**Kick-off: untethered survey submarine for polar work**

A polar research institute wants to map the seabed and the water under sea ice, where no ship or cable can follow. It needs an autonomous underwater vehicle that swims a programmed survey and comes back to the ship. We build one a year, and the first must be ready for next summer's cruise.

What it must do:
- Work at 1,400 m in sea water at -2 °C.
- Run for 36 hours at a total draw of 1 kW, cruising at 1.5 m/s.
- Carry 100 kg of science instruments that look up, down and ahead.
- Return to the surface if power or control fails. It must be safe for people to work under it on deck.
- Keep every circuit within 120 V d.c., since the crew handles it wet.

What it must fit:
- A deck bay 7.5 m long, 1.4 m wide and 1.7 m high, with fins and masts fitted.
- 2,600 kg drained, for the deck cradle.
- The ship's launching frame, which has two hoists 2,660 mm apart. It takes 4.2 t at the moment the vehicle leaves the water, and a swell can double that load for an instant. Deckhands steady the vehicle with hand lines, at up to 300 N.

The crew must be able to renew the energy store on board with hand tools and a hoist.

The cost aim is €600,000 without instruments, and €15,000 for each refill of energy.

Our maker is a job shop for machined, sheet and welded metalwork that also routs and bends plastics. Its lathes, mills and routers take nothing longer than 1.6 m, and it does not lay up composites. Everything is a one-off, so tooling has to be simple.

## Design

**1. Design loads**

An uncontrolled dive can overshoot before it is stopped, so I size for 1,600 m, or 16 MPa, against the 1,400 m asked. The energy is 1 kW × 36 h = 36 kWh. Leaving the water with its ends full, I estimate 36 kN on the hook, or 18 kN a lift point, and double that in a snatch.

**2. Seven small dry tubes instead of one large hull**

At equal stress, wall thickness grows with diameter, so one 800 mm hull is no lighter for its volume. Its end caps would each carry 8 MN (0.50 m² × 16 MPa), and one leak would flood everything. Seven tubes of 284 mm, six round one at 294 mm pitch, fit a 900 mm body. Their domes can be turned on ordinary lathes.

Each tube has a 254 mm bore and is 3 m long. Hoop stress is 16 × 142 / 15 = 151 MPa. Aluminium would carry that, but such a tube weighs 103 kg against about 59 kg in wound carbon and epoxy. Seven of them would cost 310 kg of lift, which this vehicle doesn't have. So the tubes are bought wound to order. The parts list carries the winding specification, because a tube of plain phenolic must not be dived.

No machine here can face a 3 m tube. The sawn ends are therefore bedded in epoxy against 5 mm laminate rings, which spread the 1 MN end load at 80 MPa. Aluminium seats and domes close the tubes on O-rings.

**3. Alkaline cells**

Lithium packs would be lighter, but would take a large share of the price aim before the first dive. I use 62 packs of 70 alkaline D cells, 608 kg in all. Each cell has to give 36,000 / 4,340 = 8.3 Wh in the cold. Foam liners slow the loss of heat.

A pack has room for 75 cells, but fresh ones at rest can read 1.6 V, and 75 in series would reach 120 V. Seventy give 105 V nominal and 112 V fresh; a card tube fills the spare place in each layer. Run down to 1.0 V a cell they still give 70 V, and the converters need 66 V. Four tubes, the lower and side ones, hold nine trays each, two packs to a tray. This keeps the weight low. Five trays ride empty, placed so that the load balances from side to side. I estimate that the nose is then 3 kg m heavy, which 3 / 4.3 = 0.7 kg of trim weight moved from nose to tail takes out. Electronics slide into the centre and upper tubes on aluminium chassis.

**4. A bundle between two flooded ends**

Routed syntactic foam jackets and fillers bond the tubes together and add lift. Six M16 tie rods, drawn to 15 kN each over disc springs, clamp a ring to each end. The springs keep tension when the tubes shorten at depth.

Nose and tail are welded aluminium frames that flood, so their skins carry no depth pressure. Most instruments stand on 8 mm decks. The centre skin is 6 mm PET bent to one radius, with eight equal panels and four narrower ones. That needs only simple forms and serves the price aim. Nose and tail panels are formed over half-hull tools.

**5. Lifting by slings**

Bolting lift points into foam or carbon would load the bonds. Instead a stainless band, 300 × 3 mm, passes right round the hull at each lift point and bolts to an aluminium beam on top.

The band leaves the beam 20.6° below level, so 18 kN gives 9 / sin 20.6° = 26 kN in it, and 51 kN in a snatch. Across its five screw holes it has 652 mm², which makes 78 MPa. The beam is keyed only at its middle and rests on slip sheets, so the hull can shorten under it. The bails stand 2,660 mm apart.

**6. Propulsion without a shaft seal**

A geared motor in a dry can needs a rotating seal against 16 MPa. A potted outer-rotor motor running in the sea needs none. Its magnets sit in the hub that carries five aluminium blades, 570 mm across. Two ceramic 6205 bearings run in sea water on a stainless spindle.

I estimate 13 N m at 1.7 m/s. At 1.5 m/s that becomes 13 × (1.5/1.7)² = 10 N m, against 16 N m rated.

**7. Steering torque**

Rudder and stern plane each have two flaps on one 20 mm stainless stock. The stocks cross 80 mm apart, so neither needs a yoke.

Two flaps have about 0.106 m². At 2 m/s the full dynamic pressure gives 217 N, and about 10 N m at a 48 mm arm. The 5 N m gearmotor can't hold that directly. A 20-tooth pinion on a 140-tooth sector gives 5 × 7 × 0.9 = 31 N m. At the 39 N m peak the stock sees about 33 MPa in torsion across its 6 mm pin holes. It runs in acetal bushes.

The gearmotors lie in oil at sea pressure, so a can with a wall of 4 to 6 mm is enough and its lip seal sees almost no pressure difference.

**8. Coming up without power**

A 20 kg steel weight hangs from an electromagnet rated at 1,200 N, six times its weight. Lost power, a leak, excess depth or a silent controller drops it. That frees about 17 kg of lift, but a flooded electronics tube takes in over 100 kg, so a heavier drop weight, with foam to float it, has to be worked out. On deck a 10 mm pin through two hangers carries the weight. It is drawn only once the vehicle hangs outboard.

**9. Leads**

Wet leads leave the tubes through keyed connectors in the domes. Battery feeds, motor and antennas run direct; most others meet in an oil-filled junction box at each end. Oil hoses link the actuators to a compensator. Inside each wired dome, 0.4 m of slack lets the dome come off before it is unplugged. Each battery tube has its own fuse and relay.

**Making**
- Bought: wound tubes, cells in packs, motor, gearmotors, bearings, connectors, instruments.
- Turned: domes, hub, spindle, actuator cans and caps, abort weight.
- Milled: seats, clamps, blades, PVC fins and flaps. Fins and flaps have straight-line surfaces between root and tip.
- Laser-cut: decks, bulkheads and frame rings, then welded. Bulkhead holes for steering and motor are drilled after welding.
- Routed: foam, in lengths under 1.6 m.
- Bent: bands, chassis, trays, centre skin.

**Assembly and service**
1. Line the tubes, bond on the seats and lay the jackets round them.
2. Nest the tubes, bond the fillers, fit ties and rings.
3. Slide in battery strings and chassis; close the domes.
4. Fit the beam, skin and bands.
5. Equip nose and tail on the bench and bolt them on.
6. Connect the leads; fit propeller, skins and fins, and the hatches last.
7. Load and pin the abort weight, then trim.

For new batteries the hatches come off and the tail is unplugged, unbolted and drawn back whole. The aft domes come out through the ring with the ties still tight, and each battery string is pulled by two eye nuts.

**Check against the brief**
- 1,400 m: to be tested. Each tube is proved with its domes at 20 MPa. The highest dome stress, at the ports, is estimated at 127 MPa.
- -2 °C: to be tested, for cell output and bearing clearance.
- 36 h at 1 kW: to be tested; it rests on 8.3 Wh a cell.
- 1.5 m/s: to be tested. Torque has 6 N m in hand. At 2 m/s the estimate is 18 N m, above the continuous rating.
- 100 kg of science: met, 116 kg aboard looking up, down and sampling the water, besides the 2.5 kg forward sonar. The multibeam looks up, so the seabed gets only the profiler and camera; the institute must say if that will do.
- Surfacing and deck safety: missed with an electronics tube flooded, otherwise drop to be tested; the pin holds the weight on deck. After a dive only the magnet does, until the pin is back; a tool to refit it from the side, still outboard, isn't in the model yet.
- 120 V: met on the battery bus; fresh cells at rest read 70 × 1.6 = 112 V. Not shown for sonar drives and flashes, which often run higher: get their peak voltages, and change any unit above 120 V.
- Bay: met, 6.70 m long, 1.27 m over the stern planes, 1.49 m from lower fin to antenna.
- 2,600 kg: met at 2,300 kg, to be confirmed by weighing.
- Lift points: met, 2,660 mm.
- 4.2 t on the hook: to be tested; 36 kN is 3.7 t. A snatch puts 2 × 75 = 150 MPa into the bail, so each lift point must be proved at 36 kN.
- Hand lines: to be tested; 300 N bends the eye post to 14 MPa, but the 154 mm wide tongue of deck under it to about 53 MPa beside the weld. The tail still needs an eye for its line.
- Energy change on board: missed; the whole tail has to move, and a full battery string weighs about 180 kg. Either could crush someone on a rolling deck, so both need a restrained support before release to the crew. The model doesn't have one: its rails, stops and deck fixings have to be worked out from the weight of the tail, the height of each tube and the ship's roll. Even with the tail set aside, a string of nine 326 mm trays drawn clear of the ring, 4.72 m behind the nose, reaches 4.72 + 2.93 = 7.65 m, past the 7.5 m bay, so free deck behind the bay must be confirmed with the ship.
- €600,000 and €15,000: not costed; quotes are needed before release. Alkaline cells, repeated tubes and bent skins serve them.
- Next summer's cruise: not shown; lead times for tubes and motor have to be asked.
- 1.6 m machines: missed by the 3.14 m lift beam and 1.7 m tail rails, whose holes need a jig for hand drilling, and by the 3.45 m tie rods and 2.95 m draw rods, whose threads need a hand die.

The main weakness is buoyancy. The vehicle is only just afloat before final trim, so any added instrument costs a battery pack or more foam.

design.py (build123d, millimetres) builds the pieces and their assembly, and ends with product, the parts list, where each made piece names the folder of its shop programs. Its other words: bodies: what moves as one, the first standing still; joins: how the copies of a body hold; joints: a tree, each at 0 in the pose drawn; holds_by: the pair that keeps a setting, or hand, or load; loose: taken away before the rest moves; couples: gears, screws, belts and cables; cables: drawn only; order: each copy with the way it comes from, and how far; show: about six seconds of the product at work; comes_out: pulls right out; yearly: how many are made in a year; spec: the ratings, loads, sizes and flows of such a product; drives: what moves each axis; tools: tool points with their payload; balances: it walks, flies, swims or balances. Part 1 of 5:

FILE: design.py
"""Autosub 2: an untethered survey submarine with a flooded nose, seven dry tubes and a flooded tail.

y runs aft from the nose, +x is port. Angles round the hull count from the top toward port.
"""

import functools
import math
from collections import namedtuple

from build123d import *


# ---------------------------------------------------------------- sizes

# Hull
HULL_R, LENGTH = 450, 6700
SKIN, SEAM = 6, 1
NOSE_ARCS = ((230, 48), (620, 22))  # radius of each arc, and the slope at which it ends
TAIL_START, TAIL_ARC = 4850, 3300
TAIL_SLOPE = 17  # cone behind the shoulder
MID, CENTRE_L = 3075, 3150
NOSE_PANEL_Y = (20, MID - CENTRE_L / 2 - SEAM)
HATCH_Y = (MID + CENTRE_L / 2 + SEAM, 5865)  # four hatches, from the tail's joint to just ahead of the fins
TAIL_PANEL_Y = (HATCH_Y[1] + SEAM, 6400)
SEAMS = (45, 135, 225, 315)
BOND = 0.2  # glue line
BED = 0.15  # filled epoxy under foam and rails, which are pressed onto it; it grows to 1 mm where a tube runs out
FIT = 0.1  # on the diameter of spigots and pilots
EASE = 0.5  # lead-in on turned corners
EDGE_BREAK = 0.25  # on cut edges that a hand meets
NIP = 0.01  # on the diameter of bearing seats: k5 and g6 on shafts, M6 in housings

# Pressure tubes, seats and domes
TUBE_D, TUBE_BORE, TUBE_L, TUBE_PITCH = 284, 254, 3000, 294
HEX_ROUND, SEAT_ROUND, SEAT_HEX, BEDDING_D = 70, 40, TUBE_PITCH - 1, TUBE_D + 4
BEDDING_T, SEAT_T, SEAT_SPIGOT, SEAT_LAND, SEAT_TIP, SEAT_BOND, SEAT_BORE = 5, 19, 36, 5, 1, 0.5, 240
CORD, GROOVE_W, GROOVE_DEPTH, LEAD_IN, LEAD_ANGLE = 3.5, 4.8, 2.8, 4, 20  # O-ring housing to ISO 3601-2
FACE_RING_D, SPIGOT_RING_D, SEAT_RING_D = 247, 228, 243  # bores as sold: each ring is stretched by 2 to 3%
FACE_GROOVE_D = 252  # the sea presses the ring onto this inner wall
FACE_GROOVE_R = (FACE_GROOVE_D + GROOVE_W) / 2
BACKUP_T, SCARF_GAP, SCARF_ANGLE, SEAL_INSET = 1.4, 0.2, 30, 2  # back-up ring to ISO 3601-4; the groove begins this far inside the tube's mouth
SEAT_GROOVE_Z = -SEAT_T - BEDDING_T - SEAL_INSET - GROOVE_W - BACKUP_T
SEAT_DOWEL_R, SEAT_DOWEL_D, SEAT_DOWEL_L = 155, 8, 30
DOME_D, DOME_FLANGE, DOME_R, DOME_CENTRE, DOME_INNER, DOME_SPIGOT = 292, 15, 130, 8, 110, 33
DOME_TOP, DOME_BOSS, DOME_SPOT = 144, 130, 116
DOME_PORT, DOME_PORT_PITCH = 20, 45  # M20 x 1.5 bulkhead connector ports
DOME_GROOVE_Z, DOME_PCD, DOME_SCREWS = -11, 276, 6  # the seal breaks while the screws still hold by three threads
SEAT_FACE = TUBE_L / 2 + BEDDING_T + SEAT_T  # from the middle of the centre section

# Foam, ties and section rings
TUBE_CUT_L, JACKET_L, JACKET_FOOT = TUBE_L - BOND, TUBE_L / 2 - 2 * BED, 125
FILLER_W, FILLER_FOOT, FILLER_L = 130, 352, SEAT_FACE - 2
TIE_R, TIE_D, TIE_HOLE, TIE_L, TIE_THREAD = 392, 16, 17, 3450, 40
CLAMP_T, CLAMP_W, CLAMP_REACH, CLAMP_PLAY = 30, 320, (322, 423), 1
CLAMP_SLOT_W, CLAMP_SLOT_DEPTH, CLAMP_SLIDE = SEAT_DOWEL_D + FIT, 12, 1  # each way along the hull's radius
RING_STAND, TIE_SPACER_D, TIE_PILOT, TIE_PILOT_L, TIE_WASHER_T = 66, 48, 24, 6, 3
DISC_SPRING, DISC_CONE = (16.3, 31.5, 1.75), 0.7  # DIN 2093 A: bore, outside, thickness
DISC_NEST, DISC_SETS, DISC_PRESSED = 4, 8, 0.52  # discs nested in a set, sets that face in turn, travel of each
RING_D, RING_BORE, RING_T, RING_ROUND = 887, 830, 20, 16
WIDE_LOBE, SIDE_LOBE, FRAME_LOBE = (372, 35, 130), (368, 30, 70), (295, 34, 85)  # inner radius, half widths there and at the rim
RING_BOLT_R, RING_BOLT_ANGLE, RING_DOWEL = 429, 22, 10
RING_FACE = SEAT_FACE + CLAMP_T + RING_STAND + RING_T
VALLEYS = range(0, 360, 60)

# Batteries: 70 cells a pack, in five layers with rows of six, five and four places, the middle one left to a spacer; room for the largest LR20 of IEC 60086, 34.2 x 61.5, in its wrap
CELL_PITCH, CELL_R, CELL_ROWS, PACK_L, PACK_PLAY = 34.2, 17.5, (6, 5, 4), 311, 1
ROW_PITCH = CELL_PITCH * math.sqrt(3) / 2
PACK_H, PACK_TOP, PACK_WIDE = 2 * (CELL_R + ROW_PITCH), 1.5 * CELL_PITCH, 2.5 * CELL_PITCH
TRAY_L, TRAY_T, TRAY_LIP, TRAY_HANDLE = 326, 2, 22, (90, 18)
TRAY_FLOOR, TRAY_WIDE = PACK_TOP + PACK_PLAY, PACK_WIDE + PACK_PLAY
TRAY_END_T, TRAY_END_W, PACK_PAD_T = 4, 16, 5
TRAYS_A_TUBE = 9
STRING_L = TRAYS_A_TUBE * TRAY_L
DRAW_ROD_X, DRAW_ROD_D, DRAW_ROD_L, DRAW_ROD_THREAD = 97, 6, STRING_L + 17, 20
RUNNER_T, RUNNER_SIDE, RUNNER_L = 2, 45, STRING_L - 14
LINER_L, LINER_PLAY, LINER_ROUND = RUNNER_L / 2 - 2 * BED, 2, 20
PLUG_PLAY = 0.8  # the soft roof keeps the plug down; packs of cells of the usual 33.2 mm stand 5 mm lower
CHANNEL_W, CHANNEL_R, CHANNEL_PITCH = 13, 105, 28
LEAK_SENSOR_Y, LEAK_SENSOR_L = 1340, 40
PACK_PLUG, BUS_X, BUS_D = (38, 60, 10), 9.5, 4
STOP_D, STOP_T, STOP_SLOT, STOP_NOTCH, STOP_EYE, STOP_FINGER, STOP_FINGER_X = 239, 10, 44, 18, 34, 28, 51
CUSHION_T = 20
SWITCH, SWITCH_FOOT, SWITCH_SCREW_X, SWITCH_DROP = (70, 40, 45), (94, 40, 4), 41, 55
SWITCH_SOCKET_X, PROBE_SOCKET_D = 26, 8  # circular connectors, M16 for bus and feed, M8 for the leak probes

# Electronics chassis
CHASSIS_W, CHASSIS_H, CHASSIS_T, CHASSIS_Z = 200, 26, 4, -50
CHASSIS_RAIL_X, CHASSIS_RAIL_LIP, CHASSIS_PLAY = 88, 6, 0.8
BAYS, BAY_PITCH = 9, 310
MOUTH_SOCKET, MOUTH_FOOT_W, MOUTH_SCREW_X, MOUTH_Y = (40, 30, 148), 76, 30, STRING_L / 2 - 27  # a socket at each end of a chassis
DOME_PLUG, DOME_PLUG_Z, PROBE_SOCKET_Z = (38, 90, 60), 85, 139  # heights over the chassis' floor
PLUG_SPINDLE, PLUG_KNOB, PLUG_ENTRY, PLUG_ENTRY_PITCH = (6, 10), (18, 10), 28, 10
LOOP_R, LOOP_PITCH = 85, 9  # the service loops lie side by side in the dome's hollow
BOX_FOOT, BOX_HOLES, BOX_FOOT_T = (160, 260), (140, 240), 5
BOARD, BOARD_T, BOARD_HOLES, STANDOFF = (100, 160), 1.6, (90, 150), 8  # Eurocard, IEC 60297
BUS_PLUG_Y, POWER_PLUG_X = 72, (-30, -10, 10, 30)
MOTOR_PLUG, MOTOR_PLUG_PEG, MOTOR_PLUG_PEG_D = (POWER_PLUG_X[3], -69), (3, 6.2), 3  # Molex Mega-Fit header with its two locating pegs
NODE_PLUGS = {"motor": (34, 1.5), "switch": (34, 38), "analogue": (-33, 15), "leak": (-33, 32)}
SIGNAL_PLUGS = [(-43, y) for y in (20, 4, -12, -28)]
POWER_PLUGS = {"loop": (-31, 20), "probes": (-31, 6), "leak": (-31, -8), "monitor": (-31, -26)}

# Bands, lift beam and line flaps
BAND_T, BAND_W, MID_BAND_W, BAND_GAP, BAND_KNEE = 3, 300, 150, 16, 10
BAND_TRAVEL = 7  # each way at each end: 2.2 mm on the hull's radius
BAND_WINDOW_W, BAND_WINDOW = 70, (50, 10)  # first angle and span
LUG, LUG_WALL, LUG_X, LUG_TOP, BAND_ROD_Z, BAND_ROD_L = 40, 4, 115, 40, 25, 300  # heights over the beam
NUT_BAR, NUT_BAR_ROOM = (40, 235, 20), (42, 24)
BEAM_W, BEAM_T = 160, 25  # depth of the beam
BEAM_SLIDE, SLIP_T, BEAM_KEY = 3, 1, (200, 20, 20)  # the hull draws back 2.3 under each end of the beam at depth
BEAM_L, TOP_FILLER_L = CENTRE_L - 2 * BEAM_SLIDE, FILLER_L - BEAM_KEY[1] / 2
BAIL_Y, BAIL_D, BAIL_R, BAIL_LEG = 1330, 32, 50, 30
PAD_W, PAD_Y, PAD_T = 160, (-60, 175), 15  # the pad's ends count from the bail, away from the middle
BAND_SCREW_X, PAD_SCREW_Y, MID_SCREW_Y = 45, (-35, 35, 72, 112, 150), (-40, 40)
PAD_SCREW, PAD_HOLE = 16, 16.5
FENDER_W, FENDER_T, SIDE_FENDER, SHOULDER_FENDER = 170, 2, (69, 42), (23, 25)  # first angle and span
SKID_ANGLE, SKID = 160, (50, 200, 28)
FLAP_X, FLAP_L, FLAP_T, FLAP_SCREW_X, FLAP_SCREWS = 50, 1180, 2, 12, 4
FLAP_FOLD = (28, (80, 5), 6, (-160, 22), 14)
FLAP_Y = (MID_BAND_W / 2 + CENTRE_L / 2 - BAND_W) / 2
LINE_D, LINE_L, SPLICE_D, SPLICE_L = 22, 1000, 32, 120

# Frames
FRAME_RING_T, NUT_ROOM = 12, 36
NOSE_FRAME_Y, TAIL_FRAME_Y = MID - RING_FACE - FRAME_RING_T, MID + RING_FACE + FRAME_RING_T
LONGERON, LONGERON_WALL, LONGERON_X, LONGERON_Z = 40, 4, 290, 167
BULKHEAD_T, DECK_T = 10, 8
SONAR_BULKHEAD_Y, NOSE_BULKHEAD_Y, TAIL_BULKHEAD_Y = 170, 700, 5340
FIN_BULKHEAD_Y, STERN_BULKHEAD_Y, MOTOR_BULKHEAD_Y = HATCH_Y[1] - BULKHEAD_T / 2, 6220, 6382
DECK_W, DECK_Z, DECK_END = 2 * LONGERON_X + LONGERON / 2, LONGERON_Z + LONGERON / 2, 33
AFT_DECK_W, AFT_DECK_Z = 280, -100
DECK_CABLE_Y, DECK_NOTCH = 130, (140, 160)  # from the deck's free end
GROMMET_HOLE, GROMMET_BORE, GROMMET_D, GROMMET_LIP, MOTOR_LEAD_R = 40, 32, 48, 2.2, 150
RAIL_W, RAIL_T, RAIL_CROWN = 50, 14, 120
NOSE_RAIL_Y, TAIL_RAIL_Y = (SONAR_BULKHEAD_Y - 8, NOSE_FRAME_Y), (TAIL_FRAME_Y, 6395)
HATCH_SCREW_Y, TAIL_SCREW_Y = range(4760, 5800, 255), range(5900, 6300, 190)
INSERT_D, INSERT_L, INSERT_SUNK = 10, 10.5, 1.5
SEAM_SCREW_X = 14
TAIL_OPENING, FIN_OPENING, HOSE_SLOT, HOSE_SLOT_R = (460, 280), 220, (100, 36), 183
SHROUD_D, SHROUD_WALL, BACKING_D = 110, 5, 154

# Nose fittings
STRIP_W, STRIP_T, STRIP_Y = 60, 3, (240, NOSE_PANEL_Y[1])
STRIP_SCREW_Y = range(260, 1410, 114)
PORT_BORE, PORT_LIP, PORT_FLAT, PORT_D, PORT_T, PORT_PCD, PORT_SCREWS = 85, 120, 158, 188, 8, 139, 12
WINDOW_T = 3
NOSE_WINDOW, TAIL_WINDOW = (390, 770, 1200), (280, 5400, 5700)  # width, first and last y
INLET_Y, INLET_L = 200, 28
PROBE_INLETS, PROBE_INLET_D = [(INLET_Y, a) for a in (-11, 11)], 12  # y and angle from the panel's middle
SAMPLER_INLETS, SAMPLER_INLET_D = [(INLET_Y, a) for a in (-4.5, 4.5)], 8
PROBE_NECK, PROBE_NIPPLES, SAMPLER_NIPPLES, NIPPLE_L = 90, ((0, 36), (0, -36)), ((60, -60), (60, -90)), 25
VENTS = [(y, side * a) for y, a in ((420, 12), (420, 17), (520, 10), (585, 8), (595, 3), (655, 12)) for side in (-1, 1)] + [(80, -40), (190, 29)]
VENT_D, VENT_SLOT_W = 8, 16
SIDE_SLOT, TOP_SLOT = (520, -33, 70), (1305, 32, 56)  # y, angle and length
DRAINS, DRAIN_D = [(y, a) for y in (620, 1060, 1400) for a in (-20, 20)], 30
TAIL_DRAINS = [(y, a) for y in (4750, 5020, 5280, 5750) for a in (-15, 15)]  # they empty the tail in a minute and a half
EYE_Y, POST_D = 1250, 40
WEIGHT_Y, WEIGHT_D, WEIGHT_L, KEEPER_D, KEEPER_T, MAGNET_L = 1240, 140, 165, 100, 12, 120
KEEPER_PILOT, KEEPER_PILOT_L, KEEPER_CONE, KEEPER_SHIM, MAGNET_POCKET, WEIGHT_OPENING = 30, 8, 30, 0.3, 22, 196
WEIGHT_DROP = MAGNET_L + KEEPER_SHIM + KEEPER_T  # under the deck
# The safety pin crosses the weight just under the skin
SAFETY_D, SAFETY_GRIP, SAFETY_TIP, SAFETY_Z, PIN_DRAWN = 10, 180, 9.5, 135, 195
SAFETY_SHOULDER, SAFETY_TAB, SAFETY_EYE, SAFETY_RING = (14, 3), (5, 13), (3, 10), (25, 2)
HANGER_W, HANGER_T, HANGER_L, HANGER_X = 40, 8, 285, (SAFETY_GRIP - 1) / 2
TRIM, TRIM_X, TRIM_HOLES, TRIM_Y = (50, 120, 20), 245, 80, (850, 5150)
ANODE_D, ANODE_X, ANODE_Y = 70, 255, (1290, 4820)

# Bought units stand on flanges; wet connectors are keyed, with an M16 x 1.5 locking sleeve, or M24 x 1.5 for power
FLANGE_T, FLANGE_EDGE = 8, 9
SOCKET_D, POWER_SOCKET_D, SOCKET_L, SOCKET_HOLE, PLUG_WALL, PLUG_L, PLUG_GRIP = 16, 24, 22, 26, 3, 50, 10
CONNECTOR_HEX, CONNECTOR_H, CONNECTOR_STEM = 30, 12, 38
JUNCTION_W, JUNCTION_H, PORT_PITCH = 120, 100, 36
JUNCTION_PORTS = {"Nose junction box": 14, "Tail junction box": 18}
FLOAT_D, FLOAT_X = 160, (60, -252)
FORE_MAST_D, FORE_MAST_TOP, AFT_MAST_D, AFT_MAST_TOP, WHIP_TOP = 55, 680, 22, 875, 640

# Fins
RUDDER_Y, PLANE_Y, FIN_RANGE = 6180, 6100, 20
FIN_SPAN, FIN_TAPER = 415, 0.73  # from the hull at the hinge; tip chord over root chord
FIN_NOSE, FIN_BACK, FIN_T, FIN_GAP = 170, 22, 40, 1  # ahead of the hinge at the root
BLADE_COUNT, PROP_R, PROP_PITCH, PROP_PHASE = 5, 285, 430, 86
FLAP_CHORD, FLAP_NOSE_R, FLAP_EDGE, FLAP_GAP = 130, 19, 3, 4
MAST_Y, MAST_D, MAST_WALL, MAST_SOCKET, MAST_RAKE, MAST_L, MAST_BEND, MAST_DUCT = -72, 18, 4, 50, 14, 160, 80, 15
ANTENNA_D, ANTENNA_L, ANTENNA_GRIP = 78, 110, 25
# Stocks, spars and their rails
STOCK_D, STOCK_DEPTH, FLAP_PINS, PIN_D = 20, 220, (130, 190), 6
STOCK_GROUND = STOCK_D - FIT / 2
SPAR_D, SPAR_SCREW_Z, SPAR_Y, SPAR_DEPTH, SPAR_PIN = 16, 8, (-42, -104), 170, 130
SPAR_GROUND = SPAR_D - FIT / 2
FIN_RAIL_W, FIN_RAIL_T, FIN_RAIL_R, FIN_RAIL_SCREW_X = 70, 20, 140, 12
RAIL_DOWEL_X, RAIL_DOWEL_D, RAIL_DOWEL_L, RAIL_SHIM = 27, 6, 24, 1
PULL_THREAD, PULL_DEPTH = 4, 6  # in a dowel to ISO 8733
BUSH_OD, BUSH_FLANGE, BUSH_T, BUSH_PRESS, BUSH_PLAY, END_FLOAT = 23, 30, 1.5, 0.08, 0.25, 0.6
THRUST_Z = FIN_RAIL_R - BUSH_T - END_FLOAT / 2
MODULE, PINION_TEETH, SECTOR_TEETH, SECTOR_CUT, BACKLASH = 2, 20, 140, 21, 0.15
GEAR_CENTRES, GEAR_RATIO = MODULE * (PINION_TEETH + SECTOR_TEETH) / 2, SECTOR_TEETH / PINION_TEETH
PINION_PHASE = 180 / PINION_TEETH  # half a tooth
SECTOR_Z, SECTOR_T, SECTOR_HUB, SECTOR_PCD = 126, 10, 34, 50
STOP_PIN_R, STOP_PIN_D, STOP_PIN_L, STOP_ANGLE = 73, 8, 30, 22
HUB_PILOT, HUB_FLANGE, HUB_FLANGE_T, COLLAR_D, COLLAR_L = 32, 64, 8, 36, 18

# Fin actuator; z runs along its axis from the middle of the hull
CAN_D, CAN_BORE, CAN_SEAT, CAN_Z, CAN_SEAT_L, CAN_SCREW_Z = 76, 64, 66, (-120, 92), 47, 8
CAN_MOUTH, CAN_MOUTH_L, CAN_LEAD = 68, 14, 3  # the O-ring passes the screw holes without touching
BLEED_Z, BLEED_SPOT, BLEED_SUNK = 50, 12, 0.6
CAP_SPIGOT, CAP_COLLAR, CAP_CHAMBER, CAP_GROOVE_Z, CAP_PCD, CAP_PORT = 40, 20, 44, 20, 52, 12
SMALL_CORD, SMALL_GROOVE_W, SMALL_GROOVE_DEPTH, CAP_RING_D = 2.5, 3.4, 2, 60
MOTOR_PLATE_T, MOTOR_PLATE_PCD, WIRE_SLOT = 6, 54, 7
GEARMOTOR_Z = CAN_Z[1] - CAP_SPIGOT - MOTOR_PLATE_T
GEARMOTOR_D = 42  # gearbox diameter
GEARMOTOR_MOTOR = 41.8  # motor diameter
GEARMOTOR_GEAR = 50  # gearbox length, longer with each stage
GEARMOTOR_CAN = 67  # motor length behind it
GEARMOTOR_ENC = 0  # encoder's length behind the motor, without its plug; 0 without one
GEARMOTOR_SHAFT = 8  # shaft diameter
GEARMOTOR_FLAT = 7  # shaft thickness at the flat
GEARMOTOR_CUT = 16  # length of the flat
GEARMOTOR_E = 22  # shaft length from the front face
GEARMOTOR_BOSS = 25  # centring boss diameter
GEARMOTOR_BH = 2.5  # centring boss height
GEARMOTOR_PCD = 32  # bolt circle
GEARMOTOR_N = 4  # tapped holes
GEARMOTOR_MS = 4  # thread of the holes
GEARMOTOR_DEEP = 8  # depth of the holes
SEAL_D = 12  # shaft diameter
SEAL_OD = 22  # outer diameter, of the housing's bore
SEAL_W = 7  # width
SEAL_DUST = 0  # dust lips: 0 for type A, 1 for type AS
SHAFT_D, SHAFT_STEP, SHAFT_HUB, SHAFT_Z, SET_SCREW_Z = SEAL_D, 14, 20, (50, 74, 92, 156), (56, 64)
PINION_Z, PINION_HUB, PINION_PIN = (113, 123, 138), 24, 4
POT_T, POT_ROTOR, POT_PCD, SEAL_SEAT = 10, 22, 37, SEAL_W + 0.5  # seal seat to DIN 3760
SMALL_BEARING = (12, 16.8, 28, 8)  # 6001: bore, over the inner ring, outside, width
ELBOW, ELBOW_REACH, HOSE_D = 20, 32, 10

# Propeller motor; z runs aft from the motor bulkhead
MOTOR_Y = MOTOR_BULKHEAD_Y + BULKHEAD_T
SPINDLE_PILOT, SPINDLE_FLANGE, SPINDLE_FLANGE_T, SPINDLE_PCD, SPINDLE_CABLE_HOLE = 40, 136, 10, 98, 24
STATOR_D, STATOR_BORE, STATOR_Z = 139, 60, (24, 88)
MAGNET_D, MAGNET_BORE, MAGNET_RING_L = 160, 142, 60
PROP_BEARING, PROP_BEARING_Z = (25, 33.6, 52, 15), (105, 153)  # 6205
SPINDLE_SHOULDER, SPINDLE_THREAD, SPINDLE_END = 32, 20, 202
BEARING_SPRING, BEARING_COLLAR_D, BEARING_COLLAR_L = (25.5, 33, 1.5), 34, 6  # bore, outside, fitted height
ROTOR_Z, ROTOR_WEB_Z, ROTOR_RIB = (12, 178), 96, 46
BLADE_Z, BLADE_SHANK, BLADE_FOOT, BLADE_NECK, BLADE_SCREW_R = 143, 24, 40, 90, 55
BLADE_ROWS = ((BLADE_NECK, BLADE_SHANK - FIT, BLADE_SHANK - FIT), (112, 36, 15), (140, 45, 10), (190, 44, 7), (250, 36, 5), (PROP_R, 28, 4))  # radius, chord, thickness
SPINNER_Z, SPINNER_SEAT, SPINNER_ROOM, SPINNER_SCREW_Z, SPINNER_DRAIN = 164, 132, 190, 174, 8
NUT_RECESS, NUT_RECESS_Z = 40, SPINDLE_END + 4

# Screws: clearance hole, pitch, head diameter of ISO 4762, key
THREADS = {3: (3.4, 0.5, 5.5, 2.5), 4: (4.5, 0.7, 7, 3), 5: (5.5, 0.8, 8.5, 4), 6: (6.6, 1, 10, 5), 8: (9, 1.25, 13, 6),
           10: (11, 1.5, 16, 8), 12: (13.5, 1.75, 18, 10), 16: (17.5, 2, 24, 14), 20: (22, 1.5, 30, 17)}
SINK, POINT = 2.24, 0.3  # head of ISO 10642 over its thread; length of a drill's point over its diameter


# ---------------------------------------------------------------- drawing aids

ON_BASE, UNDER_TOP = (Align.CENTER, Align.CENTER, Align.MIN), (Align.CENTER, Align.CENTER, Align.MAX)
FORE, FLIP = Rot(90, 0, 0), Rot(180, 0, 0)
AFT = Rot(0, 0, 180) * FORE
Bore = namedtuple("Bore", "at d depth kind", defaults=("plain",))  # kind: plain, blind, ream, blind ream, sink, tap or blind tap


def sind(angle):
    return math.sin(math.radians(angle))


def cosd(angle):
    return math.cos(math.radians(angle))


def tand(angle):
    return math.tan(math.radians(angle))


def polar(radius, angle):
    return radius * cosd(angle), radius * sind(angle)


def ring_of(radius, count, first=0, z=0):
    return [Pos(*polar(radius, first + 360 * k / count), z) for k in range(count)]


def corners(width, length, z=0):
    return [Pos(i * width / 2, j * length / 2, z) for j in (-1, 1) for i in (-1, 1)]


def radial(radius, angle, z):
    """A place on a cylinder about Z that looks outward."""
    return Rot(0, 0, angle) * Pos(radius, 0, z) * Rot(0, 90, 0)


def clearance(d):
    return THREADS[d][0]


def chain(points):
    """Lines through the points; a third number makes the way to that point an arc, anticlockwise if positive."""
    for a, b in zip(points, points[1:]):
        RadiusArc(a[:2], b[:2], -b[2]) if len(b) > 2 else Line(a[:2], b[:2])


def backward(points):
    return [points[-1][:2]] + [(*a[:2], -b[2]) if len(b) > 2 else a[:2] for a, b in zip(points[-2::-1], points[:0:-1])]


def both_sides(points):
    """A right half, drawn upward, and its mirror image."""
    return [*points, *backward([(-p[0], p[1], -p[2]) if len(p) > 2 else (-p[0], p[1]) for p in points])]


def outline(points):
    with BuildSketch() as sketch:
        with BuildLine():
            chain([*points, points[0]])
        make_face()
    return sketch.sketch


def eased(points, size=EASE, sharp=()):
    """An anticlockwise turned profile with a lead-in on each square outer corner."""
    out = []
    for a, b, c in zip(points[-1:] + points, points, points[1:] + points[:1]):
        u, v = ((Vector(q[:2]) - Vector(p[:2])).normalized() for p, q in ((a, b), (b, c)))
        if b[0] > 0 and b not in sharp and len(b) == len(c) == 2 and u.cross(v).Z > 0.999:
            out += [(b[0] - size * u.X, b[1] - size * u.Y), (b[0] + size * v.X, b[1] + size * v.Y)]
        else:
            out.append(b)
    return out


def turn(profile):
    revolve(Plane.XZ * outline(profile), Axis.Z)


def groove(z, width, bottom, top):
    revolve(Plane.XZ * outline([(bottom, z), (top + 1, z), (top + 1, z + width), (bottom, z + width)]), Axis.Z, mode=Mode.SUBTRACT)


def hole_shape(d, depth, kind):
    """A blind thread has three pitches of core hole under it."""
    r = d / 2
    if kind == "sink":
        wall = [(clearance(d) / 2, -depth), (clearance(d) / 2, clearance(d) / 2 - SINK * r), (SINK * r + 1, 1)]
    elif kind in ("blind", "blind ream"):
        wall = [(0, -depth - POINT * d), (r, -depth), (r, 1)]
    elif kind == "blind tap":
        pitch = THREADS[d][1]
        wall = [(r - pitch / 2, -depth - 3 * pitch), (r - pitch / 2, -depth), (r, -depth), (r, 1)]
    else:
        wall = [(r, -depth), (r, 1)]
    with BuildPart() as hole:
        turn([(0, wall[0][1])] * (wall[0][0] > 0) + [*wall, (0, 1)])
    return hole.part


def drill(bores):
    """Holes along -Z of their places."""
    for size in dict.fromkeys(b[1:] for b in bores):
        shape = hole_shape(*size)
        with Locations(*[b.at for b in bores if b[1:] == size]):
            add(shape, rotation=(0, 0, 37), mode=Mode.SUBTRACT)


def folded(fold, thickness, symmetric=False):
    """Section of a bent sheet from the origin along +X. fold: straight lengths and (angle, inner radius), upward if positive."""
    x = z = heading = 0
    under, over = [(0, 0)], [(0, thickness)]
    for step in fold:
        if isinstance(step, tuple):
            angle, inner = step
            radius, parts = inner + thickness if angle > 0 else -inner, math.ceil(abs(angle) / 120)
            for _ in range(parts):
                after = heading + angle / parts
                x, z, heading = x + radius * (sind(after) - sind(heading)), z - radius * (cosd(after) - cosd(heading)), after
                under.append((x, z, radius))
                over.append((x - thickness * sind(heading), z + thickness * cosd(heading), radius - thickness))
        else:
            x, z = x + step * cosd(heading), z + step * sind(heading)
            under.append((x, z))
            over.append((x - thickness * sind(heading), z + thickness * cosd(heading)))
    return Plane.XZ * outline(both_sides(under[1:] + backward(over)[:-1]) if symmetric else under + backward(over))


def hull_knots():
    """(y, radius, slope) where the arcs and lines of the hull meet."""
    knots = [(0, 0, 90)]

    def arc(radius, slope):
        y, r, was = knots[-1]
        knots.append((y + radius * (sind(was) - sind(slope)), r + radius * (cosd(slope) - cosd(was)), slope))

    for radius, slope in NOSE_ARCS:
        arc(radius, slope)
    arc((HULL_R - knots[-1][1]) / (1 - cosd(knots[-1][2])), 0)
    knots.append((TAIL_START, HULL_R, 0))
    arc(TAIL_ARC, -TAIL_SLOPE)
    y, r, slope = knots[-1]
    return knots + [(LENGTH, r + (LENGTH - y) * tand(slope), slope)]


KNOTS = hull_knots()


def station(y):
    """Radius, slope and radius of curvature (0 if straight) of the hull at y."""
    (y0, r0, a0), (y1, _, a1) = next(pair for pair in zip(KNOTS, KNOTS[1:]) if y <= pair[1][0])
    if a0 == a1:
        return r0 + (y - y0) * tand(a0), a0, 0
    bend = (y1 - y0) / (sind(a0) - sind(a1))
    slope = math.degrees(math.asin(sind(a0) - (y - y0) / bend))
    return r0 + bend * (cosd(slope) - cosd(a0)), slope, bend


def hull_r(y, depth=0):
    r, slope, _ = station(y)
    return r - depth / cosd(slope)


def meridian(first, last, depth):
    """(radius, y) points of the hull's line, that far under its surface."""
    points = []
    for y in (first, *(k[0] for k in KNOTS if first < k[0] < last), last):
        r, slope, bend = station(y)
        point = (r - depth * cosd(slope), y + depth * sind(slope))
        points.append((*point, bend - depth) if bend and points else point)
    return points


def skin(y, angle=0, depth=0):
    """A place on the hull that looks out along the normal."""
    r, slope, _ = station(y)
    return Rot(0, angle, 0) * Pos(0, y, r) * Rot(slope, 0, 0) * Pos(0, 0, -depth)


def shell(first, last, outer, inner):
    """The layer between two depths under the hull's surface, as a section in the XY plane."""
    return outline(meridian(first, last, outer) + backward(meridian(first, last, inner)))


# ---------------------------------------------------------------- layout of frames and units

AXIS_Z = hull_r(RUDDER_Y) + FIN_SPAN  # the lower fin's tip touches the floor
HULL = Pos(0, 0, AXIS_Z)


def across(y, way=FORE):
    """A plate across the hull whose front face lies at y."""
    return Pos(0, y + BULKHEAD_T, 0) * way if way is FORE else Pos(0, y, 0) * way


NOSE_DECK_Y, TAIL_DECK_Y = (NOSE_BULKHEAD_Y + BULKHEAD_T, NOSE_FRAME_Y - DECK_END), (TAIL_FRAME_Y + DECK_END, TAIL_BULKHEAD_Y)
AFT_DECK_Y = (TAIL_BULKHEAD_Y + BULKHEAD_T, FIN_BULKHEAD_Y)
Deck = namedtuple("Deck", "width ends z")
DECKS = {"Nose upper deck": Deck(DECK_W, NOSE_DECK_Y, DECK_Z), "Nose lower deck": Deck(DECK_W, NOSE_DECK_Y, -DECK_Z - DECK_T),
         "Tail upper deck": Deck(DECK_W, TAIL_DECK_Y, DECK_Z), "Tail lower deck": Deck(DECK_W, TAIL_DECK_Y, -DECK_Z - DECK_T),
         "Receiver deck": Deck(AFT_DECK_W, AFT_DECK_Y, DECK_Z), "Navigator deck": Deck(AFT_DECK_W, AFT_DECK_Y, AFT_DECK_Z - DECK_T)}
PLATES = {name: Pos(0, sum(deck.ends) / 2, deck.z) for name, deck in DECKS.items()}
PLATES |= {"Sonar bulkhead": across(SONAR_BULKHEAD_Y, AFT), "Nose bulkhead": across(NOSE_BULKHEAD_Y), "Tail bulkhead": across(TAIL_BULKHEAD_Y),
           "Fin bulkhead": across(FIN_BULKHEAD_Y), "Stern bulkhead": across(STERN_BULKHEAD_Y, AFT), "Motor bulkhead": across(MOTOR_BULKHEAD_Y, AFT)}
NOSE_CABLE_Y, TAIL_CABLE_Y = NOSE_DECK_Y[1] - DECK_CABLE_Y, TAIL_DECK_Y[0] + DECK_CABLE_Y
DECK_TOP = DECK_Z + DECK_T


def over(deck, x, y):
    return deck, Pos(x, y, DECKS[deck].z + DECK_T)


def under(deck, x, y):
    return deck, Pos(x, y, DECKS[deck].z) * FLIP


def facing(bulkhead, x, z):
    return bulkhead, PLATES[bulkhead] * Pos(x, z, BULKHEAD_T)


Unit = namedtuple("Unit", "flange d height seats socket", defaults=(FLIP,))
UNITS = {
    "Collision sonar": Unit((110, 110), 84, SONAR_BULKHEAD_Y + BULKHEAD_T - 12, [facing("Sonar bulkhead", 0, 0)], Pos(0, 0, FLANGE_T)),
    "CTD probe": Unit((110, 110), 100, 370, [facing("Nose bulkhead", x, -20) for x in (-215, 215)]),
    "Homing receiver": Unit((110, 110), 100, 260, [facing("Nose bulkhead", 0, -110)]),
    "Water sampler": Unit((250, 250), 240, 300, [facing("Nose bulkhead", 0, 150)]),
    "Multibeam transmitter": Unit((250, 250), 240, 215, [over("Nose upper deck", 0, 920)]),
    "Fore mast": Unit((80, 80), FORE_MAST_D, FORE_MAST_TOP - DECK_TOP, [over("Nose upper deck", 0, 1105)]),
    "Flasher": Unit((70, 70), 44, 265, [over("Nose upper deck", -40, 1345)]),
    "Profiler": Unit((230, 230), 220, 235, [under("Nose lower deck", 0, 880)]),
    "Abort magnet": Unit((110, 110), KEEPER_D, MAGNET_L, [under("Nose lower deck", 0, WEIGHT_Y)]),
    "Recovery float": Unit((110, 220), FLOAT_D, DECK_Z, [over("Nose lower deck", -190, 1080)], radial(FLOAT_X[0], 0, DECK_Z)),
    "Nose junction box": Unit((160, 200), JUNCTION_W, JUNCTION_H, [over("Nose lower deck", 130, 1095)], None),
    "Isolator": Unit((70, 70), 44, 305, [over("Tail upper deck", 0, 4830)]),
    "Aft mast": Unit((70, 70), 44, AFT_MAST_TOP - DECK_TOP, [over("Tail upper deck", 0, 4920)]),
    "Upward profiler": Unit((210, 210), 200, 225, [over("Tail upper deck", 0, 5110)]),
    "Tail beacon": Unit((70, 70), 44, WHIP_TOP - DECK_TOP, [over("Tail upper deck", 0, 5290)]),
    "Camera": Unit((110, 110), 100, 245, [under("Tail lower deck", 0, 4900)]),
    "Modem": Unit((110, 110), 90, 335, [under("Tail lower deck", 0, 5140)]),
    "Multibeam receiver": Unit((210, 210), 200, 140, [over("Receiver deck", 0, 5550)]),
    "Navigator": Unit((250, 250), 150, 405, [under("Navigator deck", 0, 5570)]),
    "Depth sensor": Unit((70, 70), 50, 110, [over("Tail lower deck", -170, 5030)], Pos(0, 0, 110)),
    "Compensator": Unit((110, 110), 100, 110, [over("Tail lower deck", -170, 5220)], Pos(0, 0, 110)),
    "Tail junction box": Unit((160, 240), JUNCTION_W, JUNCTION_H, [over("Tail lower deck", 150, 5140)], None),
}
TRIM_SEATS = [under(deck, x, y) for deck, y in zip(("Nose lower deck", "Tail lower deck"), TRIM_Y) for x in (-TRIM_X, TRIM_X)]
ANODE_SEATS = [under(deck, x, y) for deck, y in zip(("Nose lower deck", "Tail lower deck"), ANODE_Y) for x in (-ANODE_X, ANODE_X)]
TRIM_SCREWS = [Pos(0, j * TRIM_HOLES / 2) for j in (-1, 1)]
SONAR_CABLE_Z, MOTOR_LEAD = -20, polar(MOTOR_LEAD_R, 135)
# Where leads pass through bulkheads, in the plates' own coordinates
CABLE_HOLES = {"Nose bulkhead": (0, SONAR_CABLE_Z), "Fin bulkhead": MOTOR_LEAD}
NOTCHED_DECKS = {"Nose upper deck": 1, "Tail upper deck": -1, "Tail lower deck": -1}  # the end that looks at the domes


def flange_holes(name):
    return corners(*(size - 2 * FLANGE_EDGE for size in UNITS[name].flange))


def junction_ports(name):
    count = JUNCTION_PORTS[name]
    return [p * Pos(0, 0, JUNCTION_H) for p in GridLocations(PORT_PITCH, PORT_PITCH, 3, math.ceil(count / 3)).local_locations[:count]]


def unit_xy(name):
    return tuple(UNITS[name].seats[0][1].position)[:2]


# ---------------------------------------------------------------- centre section

def hexagon(across_flats, corner):
    with BuildSketch() as sketch:
        RegularPolygon(across_flats / 2, 6, major_radius=False, rotation=30)
        fillet(sketch.vertices(), corner)
    return sketch.sketch


def make_pressure_tube():
    # Wet-wound carbon and epoxy, 60% fibre: three hoop plies to two at 15 degrees, with a glass ply inside and outside. It must show
    # 80 GPa round and 45 GPa along, so that it buckles at 30 MPa against 16 MPa at 1600 m; each tube is proved to 20 MPa with its domes.
    with BuildPart() as tube:
        Cylinder(TUBE_D / 2, TUBE_CUT_L)
        Hole(TUBE_BORE / 2)  # as it comes off the ground mandrel
    return tube.part


def lead_in(bore):
    """For an O-ring, in a face at z = 0."""
    Hole(bore / 2)
    Cone(bore / 2, bore / 2 + LEAD_IN * tand(LEAD_ANGLE), LEAD_IN, align=UNDER_TOP, mode=Mode.SUBTRACT)


def make_bedding_ring():
    # A plug in the tube's bore holds it true and square while its bed fills the saw cut, so the end load of 1 MN bears evenly, at 80 MPa.
    # It keeps the cut carbon off the aluminium. Wound tubes have ground ends instead, which no machine here is long enough for
    with BuildPart() as ring:
        Cylinder(BEDDING_D / 2, BEDDING_T, align=UNDER_TOP)
        lead_in(TUBE_BORE)
    return ring.part


def make_jacket():
    with BuildPart() as stave:
        with BuildSketch():
            add(hexagon(TUBE_PITCH - BED, HEX_ROUND))
            Circle(TUBE_D / 2 + BED, mode=Mode.SUBTRACT)
            with Locations((0, 2 * BED)):
                Polygon((0, 0), polar(TUBE_D, 60), polar(TUBE_D, 120), align=None, mode=Mode.INTERSECT)
            Rectangle(TUBE_D, 2 * JACKET_FOOT, mode=Mode.SUBTRACT)  # two lands to stand on
        extrude(amount=JACKET_L / 2, both=True)
    return stave.part


def filler_section(under_beam):
    """One side of a valley; the other is the same block turned end for end."""
    with BuildSketch() as sketch:
        Circle(HULL_R - SKIN - BED)
        with Locations((BED / 2, FILLER_FOOT)):
            Rectangle(FILLER_W, HULL_R, align=Align.MIN, mode=Mode.INTERSECT)
        with Locations(polar(TUBE_PITCH, 60)):
            add(hexagon(TUBE_PITCH + BED, SEAT_ROUND), mode=Mode.SUBTRACT)
        with Locations((0, TIE_R)):
            Circle(TIE_HOLE / 2 + 2, mode=Mode.SUBTRACT)
        if under_beam:
            with Locations((0, HULL_R)):
                Rectangle(BEAM_W + 2 * SEAM, 2 * (BEAM_T + SLIP_T), mode=Mode.SUBTRACT)
            with Locations((BAND_SCREW_X, HULL_R - BEAM_T)):
                Rectangle(*NUT_BAR_ROOM, align=(Align.CENTER, Align.MAX), mode=Mode.SUBTRACT)
    return sketch.sketch


def make_filler():
    with BuildPart() as filler:
        extrude(filler_section(False), FILLER_L / 2, both=True)
    return filler.part


def make_top_filler():
    with BuildPart() as filler:
        extrude(filler_section(True), TOP_FILLER_L / 2, both=True)
    return filler.part


DOME_SCREW_PLACES = ring_of(DOME_PCD / 2, DOME_SCREWS)
SEAT_HOLES = [Bore(p, 6, 12, "blind tap") for p in DOME_SCREW_PLACES] + [Bore(p, SEAT_DOWEL_D, SEAT_T, "ream") for p in ring_of(SEAT_DOWEL_R, 6, 30)]
SEAT_GROOVE = (SEAT_GROOVE_Z, GROOVE_W + BACKUP_T, TUBE_BORE / 2 - GROOVE_DEPTH, TUBE_BORE / 2)
SEAT_RELIEF_Z = SEAT_LAND - SEAT_T - SEAT_SPIGOT
SEAT_RELIEF = (SEAT_RELIEF_Z, SEAT_GROOVE_Z - SEAT_LAND - SEAT_RELIEF_Z, TUBE_BORE / 2 - SEAT_BOND, TUBE_BORE / 2)


def seat_outline():
    """The corners are skimmed to the section ring's circle, so that a seat clears the skin whichever flat lies outward."""
    with BuildSketch() as sketch:
        add(hexagon(SEAT_HEX, SEAT_ROUND))
        for hull_axis in ring_of(TUBE_PITCH, 6):
            with Locations(hull_axis):
                Circle(RING_D / 2, mode=Mode.INTERSECT)
    return sketch.sketch


def make_seat():
    # The spigot carries the tube's inner wall. O-ring and back-up ring lie at its root, over the dome's spigot, so the rest of it stays dry and
    # the sea presses the tube onto it: at 16 MPa the gap behind the rings shuts from 0.1 to 0.05 and the squeeze stays 20%; the proof at 20 MPa
    # puts 105 MPa into the spigot. The flexible bond on the dry side only holds the seat
    land, tip = TUBE_BORE / 2 - BOND / 2, -SEAT_T - SEAT_SPIGOT
    with BuildPart() as seat:
        extrude(seat_outline(), -SEAT_T)
        turn([(0, tip), (land - SEAT_TIP, tip), (land, tip + SEAT_TIP), (land, -SEAT_T), (0, -SEAT_T)])
        groove(*SEAT_GROOVE)
        groove(*SEAT_RELIEF)
        lead_in(SEAT_BORE)
        with BuildSketch():
            Circle(FACE_GROOVE_R + GROOVE_W / 2)
            Circle(FACE_GROOVE_R - GROOVE_W / 2, mode=Mode.SUBTRACT)
        extrude(amount=-GROOVE_DEPTH, mode=Mode.SUBTRACT)
        drill(SEAT_HOLES)
    return seat.part


DOME_FLOOR = DOME_FLANGE + math.sqrt(DOME_INNER ** 2 - (DOME_SPOT / 2) ** 2)


def dome_profile():
    # The wall thickens toward the foot, so that it stands over the tube's wall: 127 MPa at 1600 m, at the ports
    spigot, foot = (SEAT_BORE - FIT) / 2, math.sqrt(DOME_R ** 2 - (DOME_FLANGE - DOME_CENTRE) ** 2)
    shoulder = DOME_CENTRE + math.sqrt(DOME_R ** 2 - (DOME_BOSS / 2) ** 2)
    return eased([(DOME_INNER, -DOME_SPIGOT), (spigot - 1, -DOME_SPIGOT), (spigot, 3 - DOME_SPIGOT), (spigot, 0), (DOME_D / 2, 0), (DOME_D / 2, DOME_FLANGE),
                  (foot, DOME_FLANGE), (DOME_BOSS / 2, shoulder, DOME_R), (DOME_BOSS / 2, DOME_TOP), (0, DOME_TOP), (0, DOME_FLOOR),
                  (DOME_SPOT / 2, DOME_FLOOR), (DOME_INNER, DOME_FLANGE, -DOME_INNER)])


DOME_GROOVE = (DOME_GROOVE_Z, GROOVE_W, SEAT_BORE / 2 - GROOVE_DEPTH, SEAT_BORE / 2)
DOME_HOLES = [Bore(p * Pos(0, 0, DOME_FLANGE), clearance(6), DOME_FLANGE) for p in DOME_SCREW_PLACES]
DOME_PORTS = {"Plain dome": [], "Dome": ring_of(DOME_PORT_PITCH / 2, 2, z=DOME_TOP),
              "Connector dome": [Pos(0, 0, DOME_TOP), *ring_of(DOME_PORT_PITCH, 6, z=DOME_TOP)]}


def dome_holes(name):
    return DOME_HOLES + [Bore(p, DOME_PORT, math.ceil(DOME_TOP - DOME_FLOOR), "tap") for p in DOME_PORTS[name]]


def dome(name):
    with BuildPart() as cap:
        turn(dome_profile())
        groove(*DOME_GROOVE)
        drill(dome_holes(name))
    return cap.part


def make_plain_dome():
    return dome("Plain dome")


def make_dome():
    return dome("Dome")


def make_connector_dome():
    return dome("Connector dome")


def make_tie_rod():
    with BuildPart() as rod:
        Cylinder(TIE_D / 2, TIE_L)
        chamfer(rod.edges().filter_by(GeomType.CIRCLE), 1)
    return rod.part


CLAMP_HOLES = [Bore(Pos(0, 0, CLAMP_T), TIE_PILOT, CLAMP_T, "ream")]
CLAMP_DOWELS = [Pos(0, -TIE_R) * Pos(*polar(TUBE_PITCH, 60)) * Pos(*polar(SEAT_DOWEL_R, corner)) for corner in (90, 150)]


def clamp_slot():
    with BuildSketch() as sketch:
        SlotCenterToCenter(2 * CLAMP_SLIDE, CLAMP_SLOT_W, rotation=90)
    return sketch.sketch


def make_tie_clamp():
    # Bridges the valley on four corners of the seats, clear of the foam and of the domes' flanges. Two dowels of one seat key it; their slots
    # point at the hull's axis, so the six clamps centre the ring and yet let the bundle shrink by 0.7 at depth.
    # A 2 g snatch with the tail full of water gives 17 kN of shear, 4 kN on a dowel at most (80 MPa), and 12.4 kN m, 110 MPa in the lowest clamp
    with BuildPart() as clamp:
        with BuildSketch(), Locations((0, -TIE_R)):
            Circle(RING_D / 2)
            with Locations((0, sum(CLAMP_REACH) / 2)):
                Rectangle(CLAMP_W, CLAMP_REACH[1] - CLAMP_REACH[0], mode=Mode.INTERSECT)
            with Locations(polar(TUBE_PITCH, 60), polar(TUBE_PITCH, 120)):
                Circle(DOME_D / 2 + CLAMP_PLAY, mode=Mode.SUBTRACT)
        extrude(amount=CLAMP_T)
        with BuildSketch(), Locations(*CLAMP_DOWELS):
            add(clamp_slot())
        extrude(amount=CLAMP_SLOT_DEPTH, mode=Mode.SUBTRACT)
        drill(CLAMP_HOLES)
    return clamp.part


def tie_spacer_profile():
    pilot = (TIE_PILOT - FIT) / 2
    foot = [(TIE_HOLE / 2, -TIE_PILOT_L), (pilot, -TIE_PILOT_L), (pilot, 0), (TIE_SPACER_D / 2, 0)]
    return eased(foot + [(r, RING_STAND - z) for r, z in foot[::-1]])


def make_tie_spacer():
    # Its pilots stand in the clamp and in the section ring
    with BuildPart() as spacer:
        turn(tie_spacer_profile())
    return spacer.part


TIE_PLACES = ring_of(TIE_R, 6, 90)
RING_BOLTS = [Pos(*polar(RING_BOLT_R, 90 + a + side * RING_BOLT_ANGLE)) for a in VALLEYS for side in (-1, 1)]
RING_BOLTS += [Pos(*polar(RING_BOLT_R, a + side * RING_BOLT_ANGLE / 2)) for a in (90, 270) for side in (-1, 1)]  # two more in each wide lobe
RING_DOWELS = [Pos(*polar(RING_BOLT_R, a)) for a in (30, 150, 210, 330)]
DRIVER_HOLES = ring_of(TUBE_PITCH + DOME_PCD / 2, 6)  # over the outermost screw of each dome
SECTION_RING_HOLES = [Bore(p * Pos(0, 0, RING_T), d, RING_T, kind) for places, d, kind in
                      ((TIE_PLACES, TIE_HOLE, "plain"), (DRIVER_HOLES, clearance(10), "plain"), (RING_BOLTS, 10, "tap"), (RING_DOWELS, RING_DOWEL, "ream")) for p in places]
TIE_PILOT_HOLES = [Bore(p * FLIP, TIE_PILOT, TIE_PILOT_L + 2, "blind ream") for p in TIE_PLACES]
FRAME_RING_HOLES = [Bore(p * Pos(0, 0, FRAME_RING_T), d, FRAME_RING_T) for places, d in
                    ((RING_BOLTS, clearance(10)), (RING_DOWELS, RING_DOWEL + 2 * FIT)) for p in places]


def ring_opening(side_lobe):
    with BuildSketch() as sketch:
        Circle(RING_BORE / 2)
        for angle in VALLEYS:
            inner, tip, root = side_lobe if angle % 180 else WIDE_LOBE
            Polygon((-tip, inner), (tip, inner), (root, RING_D / 2), (-root, RING_D / 2), align=None, rotation=angle, mode=Mode.SUBTRACT)
        fillet(sketch.vertices(), RING_ROUND)
    return sketch.sketch


def make_section_ring():
    with BuildPart() as ring:
        with BuildSketch():
            Circle(RING_D / 2)
            add(ring_opening(SIDE_LOBE), mode=Mode.SUBTRACT)
        extrude(amount=RING_T)
        drill(TIE_PILOT_HOLES + SECTION_RING_HOLES)
    return ring.part

# ---------------------------------------------------------------- batteries and electronics

def pack_outline(grow):
    """The half hexagon that the heat-shrink draws round the cells."""
    r, low, high = CELL_R + grow, CELL_R, CELL_R + 2 * ROW_PITCH
    return outline(both_sides([(PACK_WIDE, low - r), (PACK_WIDE + r * cosd(30), low + r / 2, r),
                               (PACK_TOP + r * cosd(30), high + r / 2), (PACK_TOP, high + r, r)]))


def make_battery_pack():
    with BuildPart() as pack:
        with BuildSketch():
            add(pack_outline(-1))
            for row, count in enumerate(CELL_ROWS):
                with Locations((0, CELL_R + row * ROW_PITCH)), GridLocations(CELL_PITCH, 1, count, 1):
                    Circle(CELL_R - 0.2, mode=Mode.SUBTRACT)
        gaps = extrude(amount=PACK_L, both=True, mode=Mode.PRIVATE)
        extrude(pack_outline(0), PACK_L / 2, both=True)
        add(gaps, mode=Mode.SUBTRACT)
        with Locations((0, CELL_R + ROW_PITCH)):
            Hole(CELL_R - 2)  # a card tube instead of cells: 75 fresh ones in series would reach 120 V
    return pack.part


def make_pack_plug():
    with BuildPart() as plug:
        Box(*PACK_PLUG, align=ON_BASE)
        with Locations(*[Pos(x, 0, PACK_PLUG[2] / 2) * FORE for x in (-BUS_X, BUS_X)]):
            Hole(BUS_D / 2 + 0.5)
    return plug.part


TRAY_FOLD = (TRAY_FLOOR, (60, CELL_R), 2 * CELL_PITCH, (30, CELL_R), CELL_R + TRAY_LIP)
TRAY_HANDLE_DROP = TRAY_FOLD[-1] / 2
RUNNER_FOLD = (TRAY_FLOOR, (60, CELL_R + TRAY_T), RUNNER_SIDE)
CHASSIS_FOLD = (CHASSIS_W / 2 - 2 * CHASSIS_T, (90, CHASSIS_T), CHASSIS_H - 2 * CHASSIS_T)


def make_tray():
    with BuildPart() as tray:
        extrude(folded(TRAY_FOLD, TRAY_T, True), TRAY_L / 2, both=True)
        with BuildSketch(Plane.YZ), Locations((0, TRAY_T + PACK_H + TRAY_LIP - TRAY_HANDLE_DROP)):
            SlotOverall(*TRAY_HANDLE)
        extrude(amount=TUBE_D, both=True, mode=Mode.SUBTRACT)
    return tray.part


def trough(r, top):
    """Right half of the line that runs r outside the middles of the tray's bends."""
    low = CELL_R - PACK_H
    return [(TRAY_FLOOR, low - r), (TRAY_FLOOR + r * cosd(30), low - r / 2, r), (TRAY_WIDE + r * cosd(30), -CELL_R - r / 2),
            (TRAY_WIDE + r, -CELL_R, r), (TRAY_WIDE + r, top)]


DRAW_ROD_PLACES = [Pos(side * DRAW_ROD_X, 0) for side in (-1, 1)]


def tray_end_section():
    with BuildSketch() as sketch:
        add(outline(both_sides(trough(CELL_R, TRAY_LIP) + backward(trough(CELL_R - TRAY_END_W, TRAY_LIP)))))
        with Locations(*DRAW_ROD_PLACES):
            Circle(clearance(DRAW_ROD_D) / 2, mode=Mode.SUBTRACT)
    return sketch.sketch


def make_tray_end():
    with BuildPart() as end:
        extrude(tray_end_section(), TRAY_END_T)
    return end.part


def make_pack_pad():
    # Takes up the scatter of the packs' length
    with BuildPart() as pad:
        extrude(tray_end_section(), PACK_PAD_T)
    return pad.part


def make_draw_rod():
    # Two rods string the trays together in the nook between the packs. Each tray is threaded on and plugged to the bus at the tube's mouth;
    # the eyes pull the whole string out again
    with BuildPart() as rod:
        Cylinder(DRAW_ROD_D / 2, DRAW_ROD_L)
        chamfer(rod.edges().filter_by(GeomType.CIRCLE), EASE)
    return rod.part


def make_runner():
    with BuildPart() as runner:
        extrude(folded(RUNNER_FOLD, RUNNER_T, True), RUNNER_L / 2, both=True)
    return runner.part


def liner_section(side):
    """The half under (-1) or over (1) the middle, in closed-cell insulating foam. It goes in clear of the wall, and is then pressed onto its glue."""
    wall, rim, eaves = TRAY_WIDE + CELL_R + TRAY_T + RUNNER_T, TRAY_LIP + LINER_PLAY, PACK_H + LINER_PLAY
    roof = [(wall - (eaves - rim) * tand(30), eaves), (PACK_PLUG[0] / 2 + 2 * LINER_PLAY, PACK_H + PACK_PLUG[2] + PLUG_PLAY)]
    with BuildSketch() as room:
        add(outline(both_sides(trough(wall - TRAY_WIDE, rim) + roof)))
        fillet([v for v in room.vertices() if v.Y > 0], LINER_ROUND)
    with BuildSketch() as sketch:
        Circle(TUBE_BORE / 2 - BED)
        add(room.sketch, mode=Mode.SUBTRACT)
        with Locations((0, -TUBE_BORE / 2)), GridLocations(CHANNEL_PITCH, 1, 3, 1):
            SlotOverall(TUBE_BORE - 2 * CHANNEL_R, CHANNEL_W, rotation=90, mode=Mode.SUBTRACT)
        with Locations((0, side * (TUBE_D + LINER_PLAY) / 2)):
            Rectangle(TUBE_D, TUBE_D, mode=Mode.INTERSECT)
    return sketch.sketch


def make_liner():
    with BuildPart() as liner:
        extrude(liner_section(-1), LINER_L / 2, both=True)
    return liner.part


def make_liner_roof():
    with BuildPart() as liner:
        extrude(liner_section(1), LINER_L / 2, both=True)
    return liner.part


def make_leak_sensor():
    with BuildPart() as sensor:
        with BuildSketch():
            Circle(TUBE_BORE / 2)
            Circle(TUBE_BORE / 2 - CHANNEL_W, mode=Mode.SUBTRACT)
            Rectangle(CHANNEL_W - 2, TUBE_D, align=(Align.CENTER, Align.MAX), mode=Mode.INTERSECT)
        extrude(amount=LEAK_SENSOR_L)
    return sensor.part


def stop_section():
    """The slot passes the bus or the dome's plug, the notches the sensor lead and the ends of the draw rods."""
    with BuildSketch() as sketch:
        Circle(STOP_D / 2)
        with Locations((0, STOP_D / 2)):
            SlotCenterToCenter(STOP_D, STOP_SLOT, rotation=90, mode=Mode.SUBTRACT)
        with Locations((0, -STOP_D / 2)):
            SlotOverall(3 * STOP_NOTCH, STOP_NOTCH, rotation=90, mode=Mode.SUBTRACT)
        with GridLocations(STOP_D, 1, 2, 1):
            SlotCenterToCenter(STOP_D - 2 * DRAW_ROD_X, STOP_EYE, mode=Mode.SUBTRACT)
        with GridLocations(2 * STOP_FINGER_X, 1, 2, 1):
            Circle(STOP_FINGER / 2, mode=Mode.SUBTRACT)
    return sketch.sketch


SWITCH_SCREWS = [Pos(side * SWITCH_SCREW_X, 0) for side in (-1, 1)]
SWITCH_PLACE = Pos(0, -SWITCH_DROP, STOP_T)
FEED_SOCKET, BUS_SOCKET, SWITCH_PROBE = (Pos(k * SWITCH_SOCKET_X, SWITCH[1] / 2, SWITCH[2] / 2) * AFT for k in (-1, 0, 1))
STOP_HOLES = [Bore(SWITCH_PLACE * p, 4, STOP_T, "tap") for p in SWITCH_SCREWS]


def make_end_stop():
    # Lies on the dome's spigot, and carries the trays or the chassis when the vehicle stands on end
    with BuildPart() as stop:
        extrude(stop_section(), STOP_T)
        drill(STOP_HOLES)
    return stop.part


def make_tube_switch():
    with BuildPart() as switch:
        Box(*SWITCH, align=ON_BASE)
        Box(*SWITCH_FOOT, align=ON_BASE)
        with Locations(*SWITCH_SCREWS):
            Hole(clearance(4) / 2)
        round_socket(FEED_SOCKET, BUS_SOCKET)
        round_socket(SWITCH_PROBE, d=PROBE_SOCKET_D)
    return switch.part


def make_end_cushion():
    # Squeezed by 6 mm; it takes up the 4 mm that a tube shortens at depth
    with BuildPart() as cushion:
        extrude(stop_section(), CUSHION_T)
    return cushion.part


def make_chassis_rail():
    # The chassis slides on the ledge, and the lip keeps it down. A jig carries each pair in clear of the wall, and spreads it onto its glue
    top = CHASSIS_Z + CHASSIS_H + CHASSIS_PLAY + CHASSIS_RAIL_LIP
    with BuildPart() as rail:
        with BuildSketch():
            Circle(TUBE_BORE / 2 - BED)
            with Locations((CHASSIS_RAIL_X, top)):
                Rectangle(TUBE_D, top - CHASSIS_Z + 3 * CHASSIS_RAIL_LIP, align=(Align.MIN, Align.MAX), mode=Mode.INTERSECT)
            with Locations((0, CHASSIS_Z)):
                Rectangle(CHASSIS_W + 2 * CHASSIS_PLAY, CHASSIS_H + CHASSIS_PLAY, align=(Align.CENTER, Align.MIN), mode=Mode.SUBTRACT)
        extrude(amount=LINER_L / 2, both=True)
    return rail.part


BAY_PLACES = [Pos(0, (k - (BAYS - 1) / 2) * BAY_PITCH, CHASSIS_T) for k in range(BAYS)]
CHASSIS_HOLES = [Bore(bay * p, d, CHASSIS_T, kind) for bay in BAY_PLACES
                 for places, d, kind in ((corners(*BOX_HOLES), 4, "tap"), (corners(*BOARD_HOLES), 4.2, "ream")) for p in places]
MOUTH_PLACES = [Rot(0, 0, a) * Pos(0, MOUTH_Y, CHASSIS_T) for a in (180, 0)]
MOUTH_SCREWS = [Pos(side * MOUTH_SCREW_X, 0) for side in (-1, 1)]
MOUTH_FACE, MOUTH_PROBE = (Pos(0, MOUTH_SOCKET[1] / 2, z) * AFT for z in (DOME_PLUG_Z, PROBE_SOCKET_Z))
CHASSIS_HOLES += [Bore(mouth * p, 4, CHASSIS_T, "tap") for mouth in MOUTH_PLACES for p in MOUTH_SCREWS]


def make_chassis():
    # Each bay takes a cased unit or a Eurocard on clinched standoffs
    with BuildPart() as chassis:
        extrude(folded(CHASSIS_FOLD, CHASSIS_T, True), STRING_L / 2, both=True)
        drill(CHASSIS_HOLES)
    return chassis.part


def make_chassis_socket():
    # The whole loom ends in these two sockets, so a chassis is wired and tested on the bench, and slides out once its plugs are off
    with BuildPart() as socket:
        Box(*MOUTH_SOCKET, align=ON_BASE)
        Box(MOUTH_FOOT_W, MOUTH_SOCKET[1], BOX_FOOT_T, align=ON_BASE)
        with Locations(*MOUTH_SCREWS):
            Hole(clearance(4) / 2)
        drill([Bore(MOUTH_FACE, PLUG_SPINDLE[0], PLUG_SPINDLE[1] + 2, "blind tap")])
        round_socket(MOUTH_PROBE, d=PROBE_SOCKET_D)
    return socket.part


def make_dome_plug():
    # Gathers the tails of one dome's connectors. It stands out through the end stop, where fingers reach the knob of its locking spindle
    with BuildPart() as plug:
        Box(*DOME_PLUG, align=ON_BASE)
        fillet(plug.edges().filter_by(Axis.Z), 6)
        Cylinder(PLUG_KNOB[0] / 2, DOME_PLUG[2] + PLUG_KNOB[1], align=ON_BASE)
        Cylinder(PLUG_SPINDLE[0] / 2, PLUG_SPINDLE[1], align=UNDER_TOP)
    return plug.part


def eurocard():
    with BuildPart() as board:
        Box(*BOARD, BOARD_T, align=ON_BASE)
        with Locations(*corners(*BOARD_HOLES)):
            Hole(3.2 / 2)
    return board.part


def make_node_board():
    return eurocard()
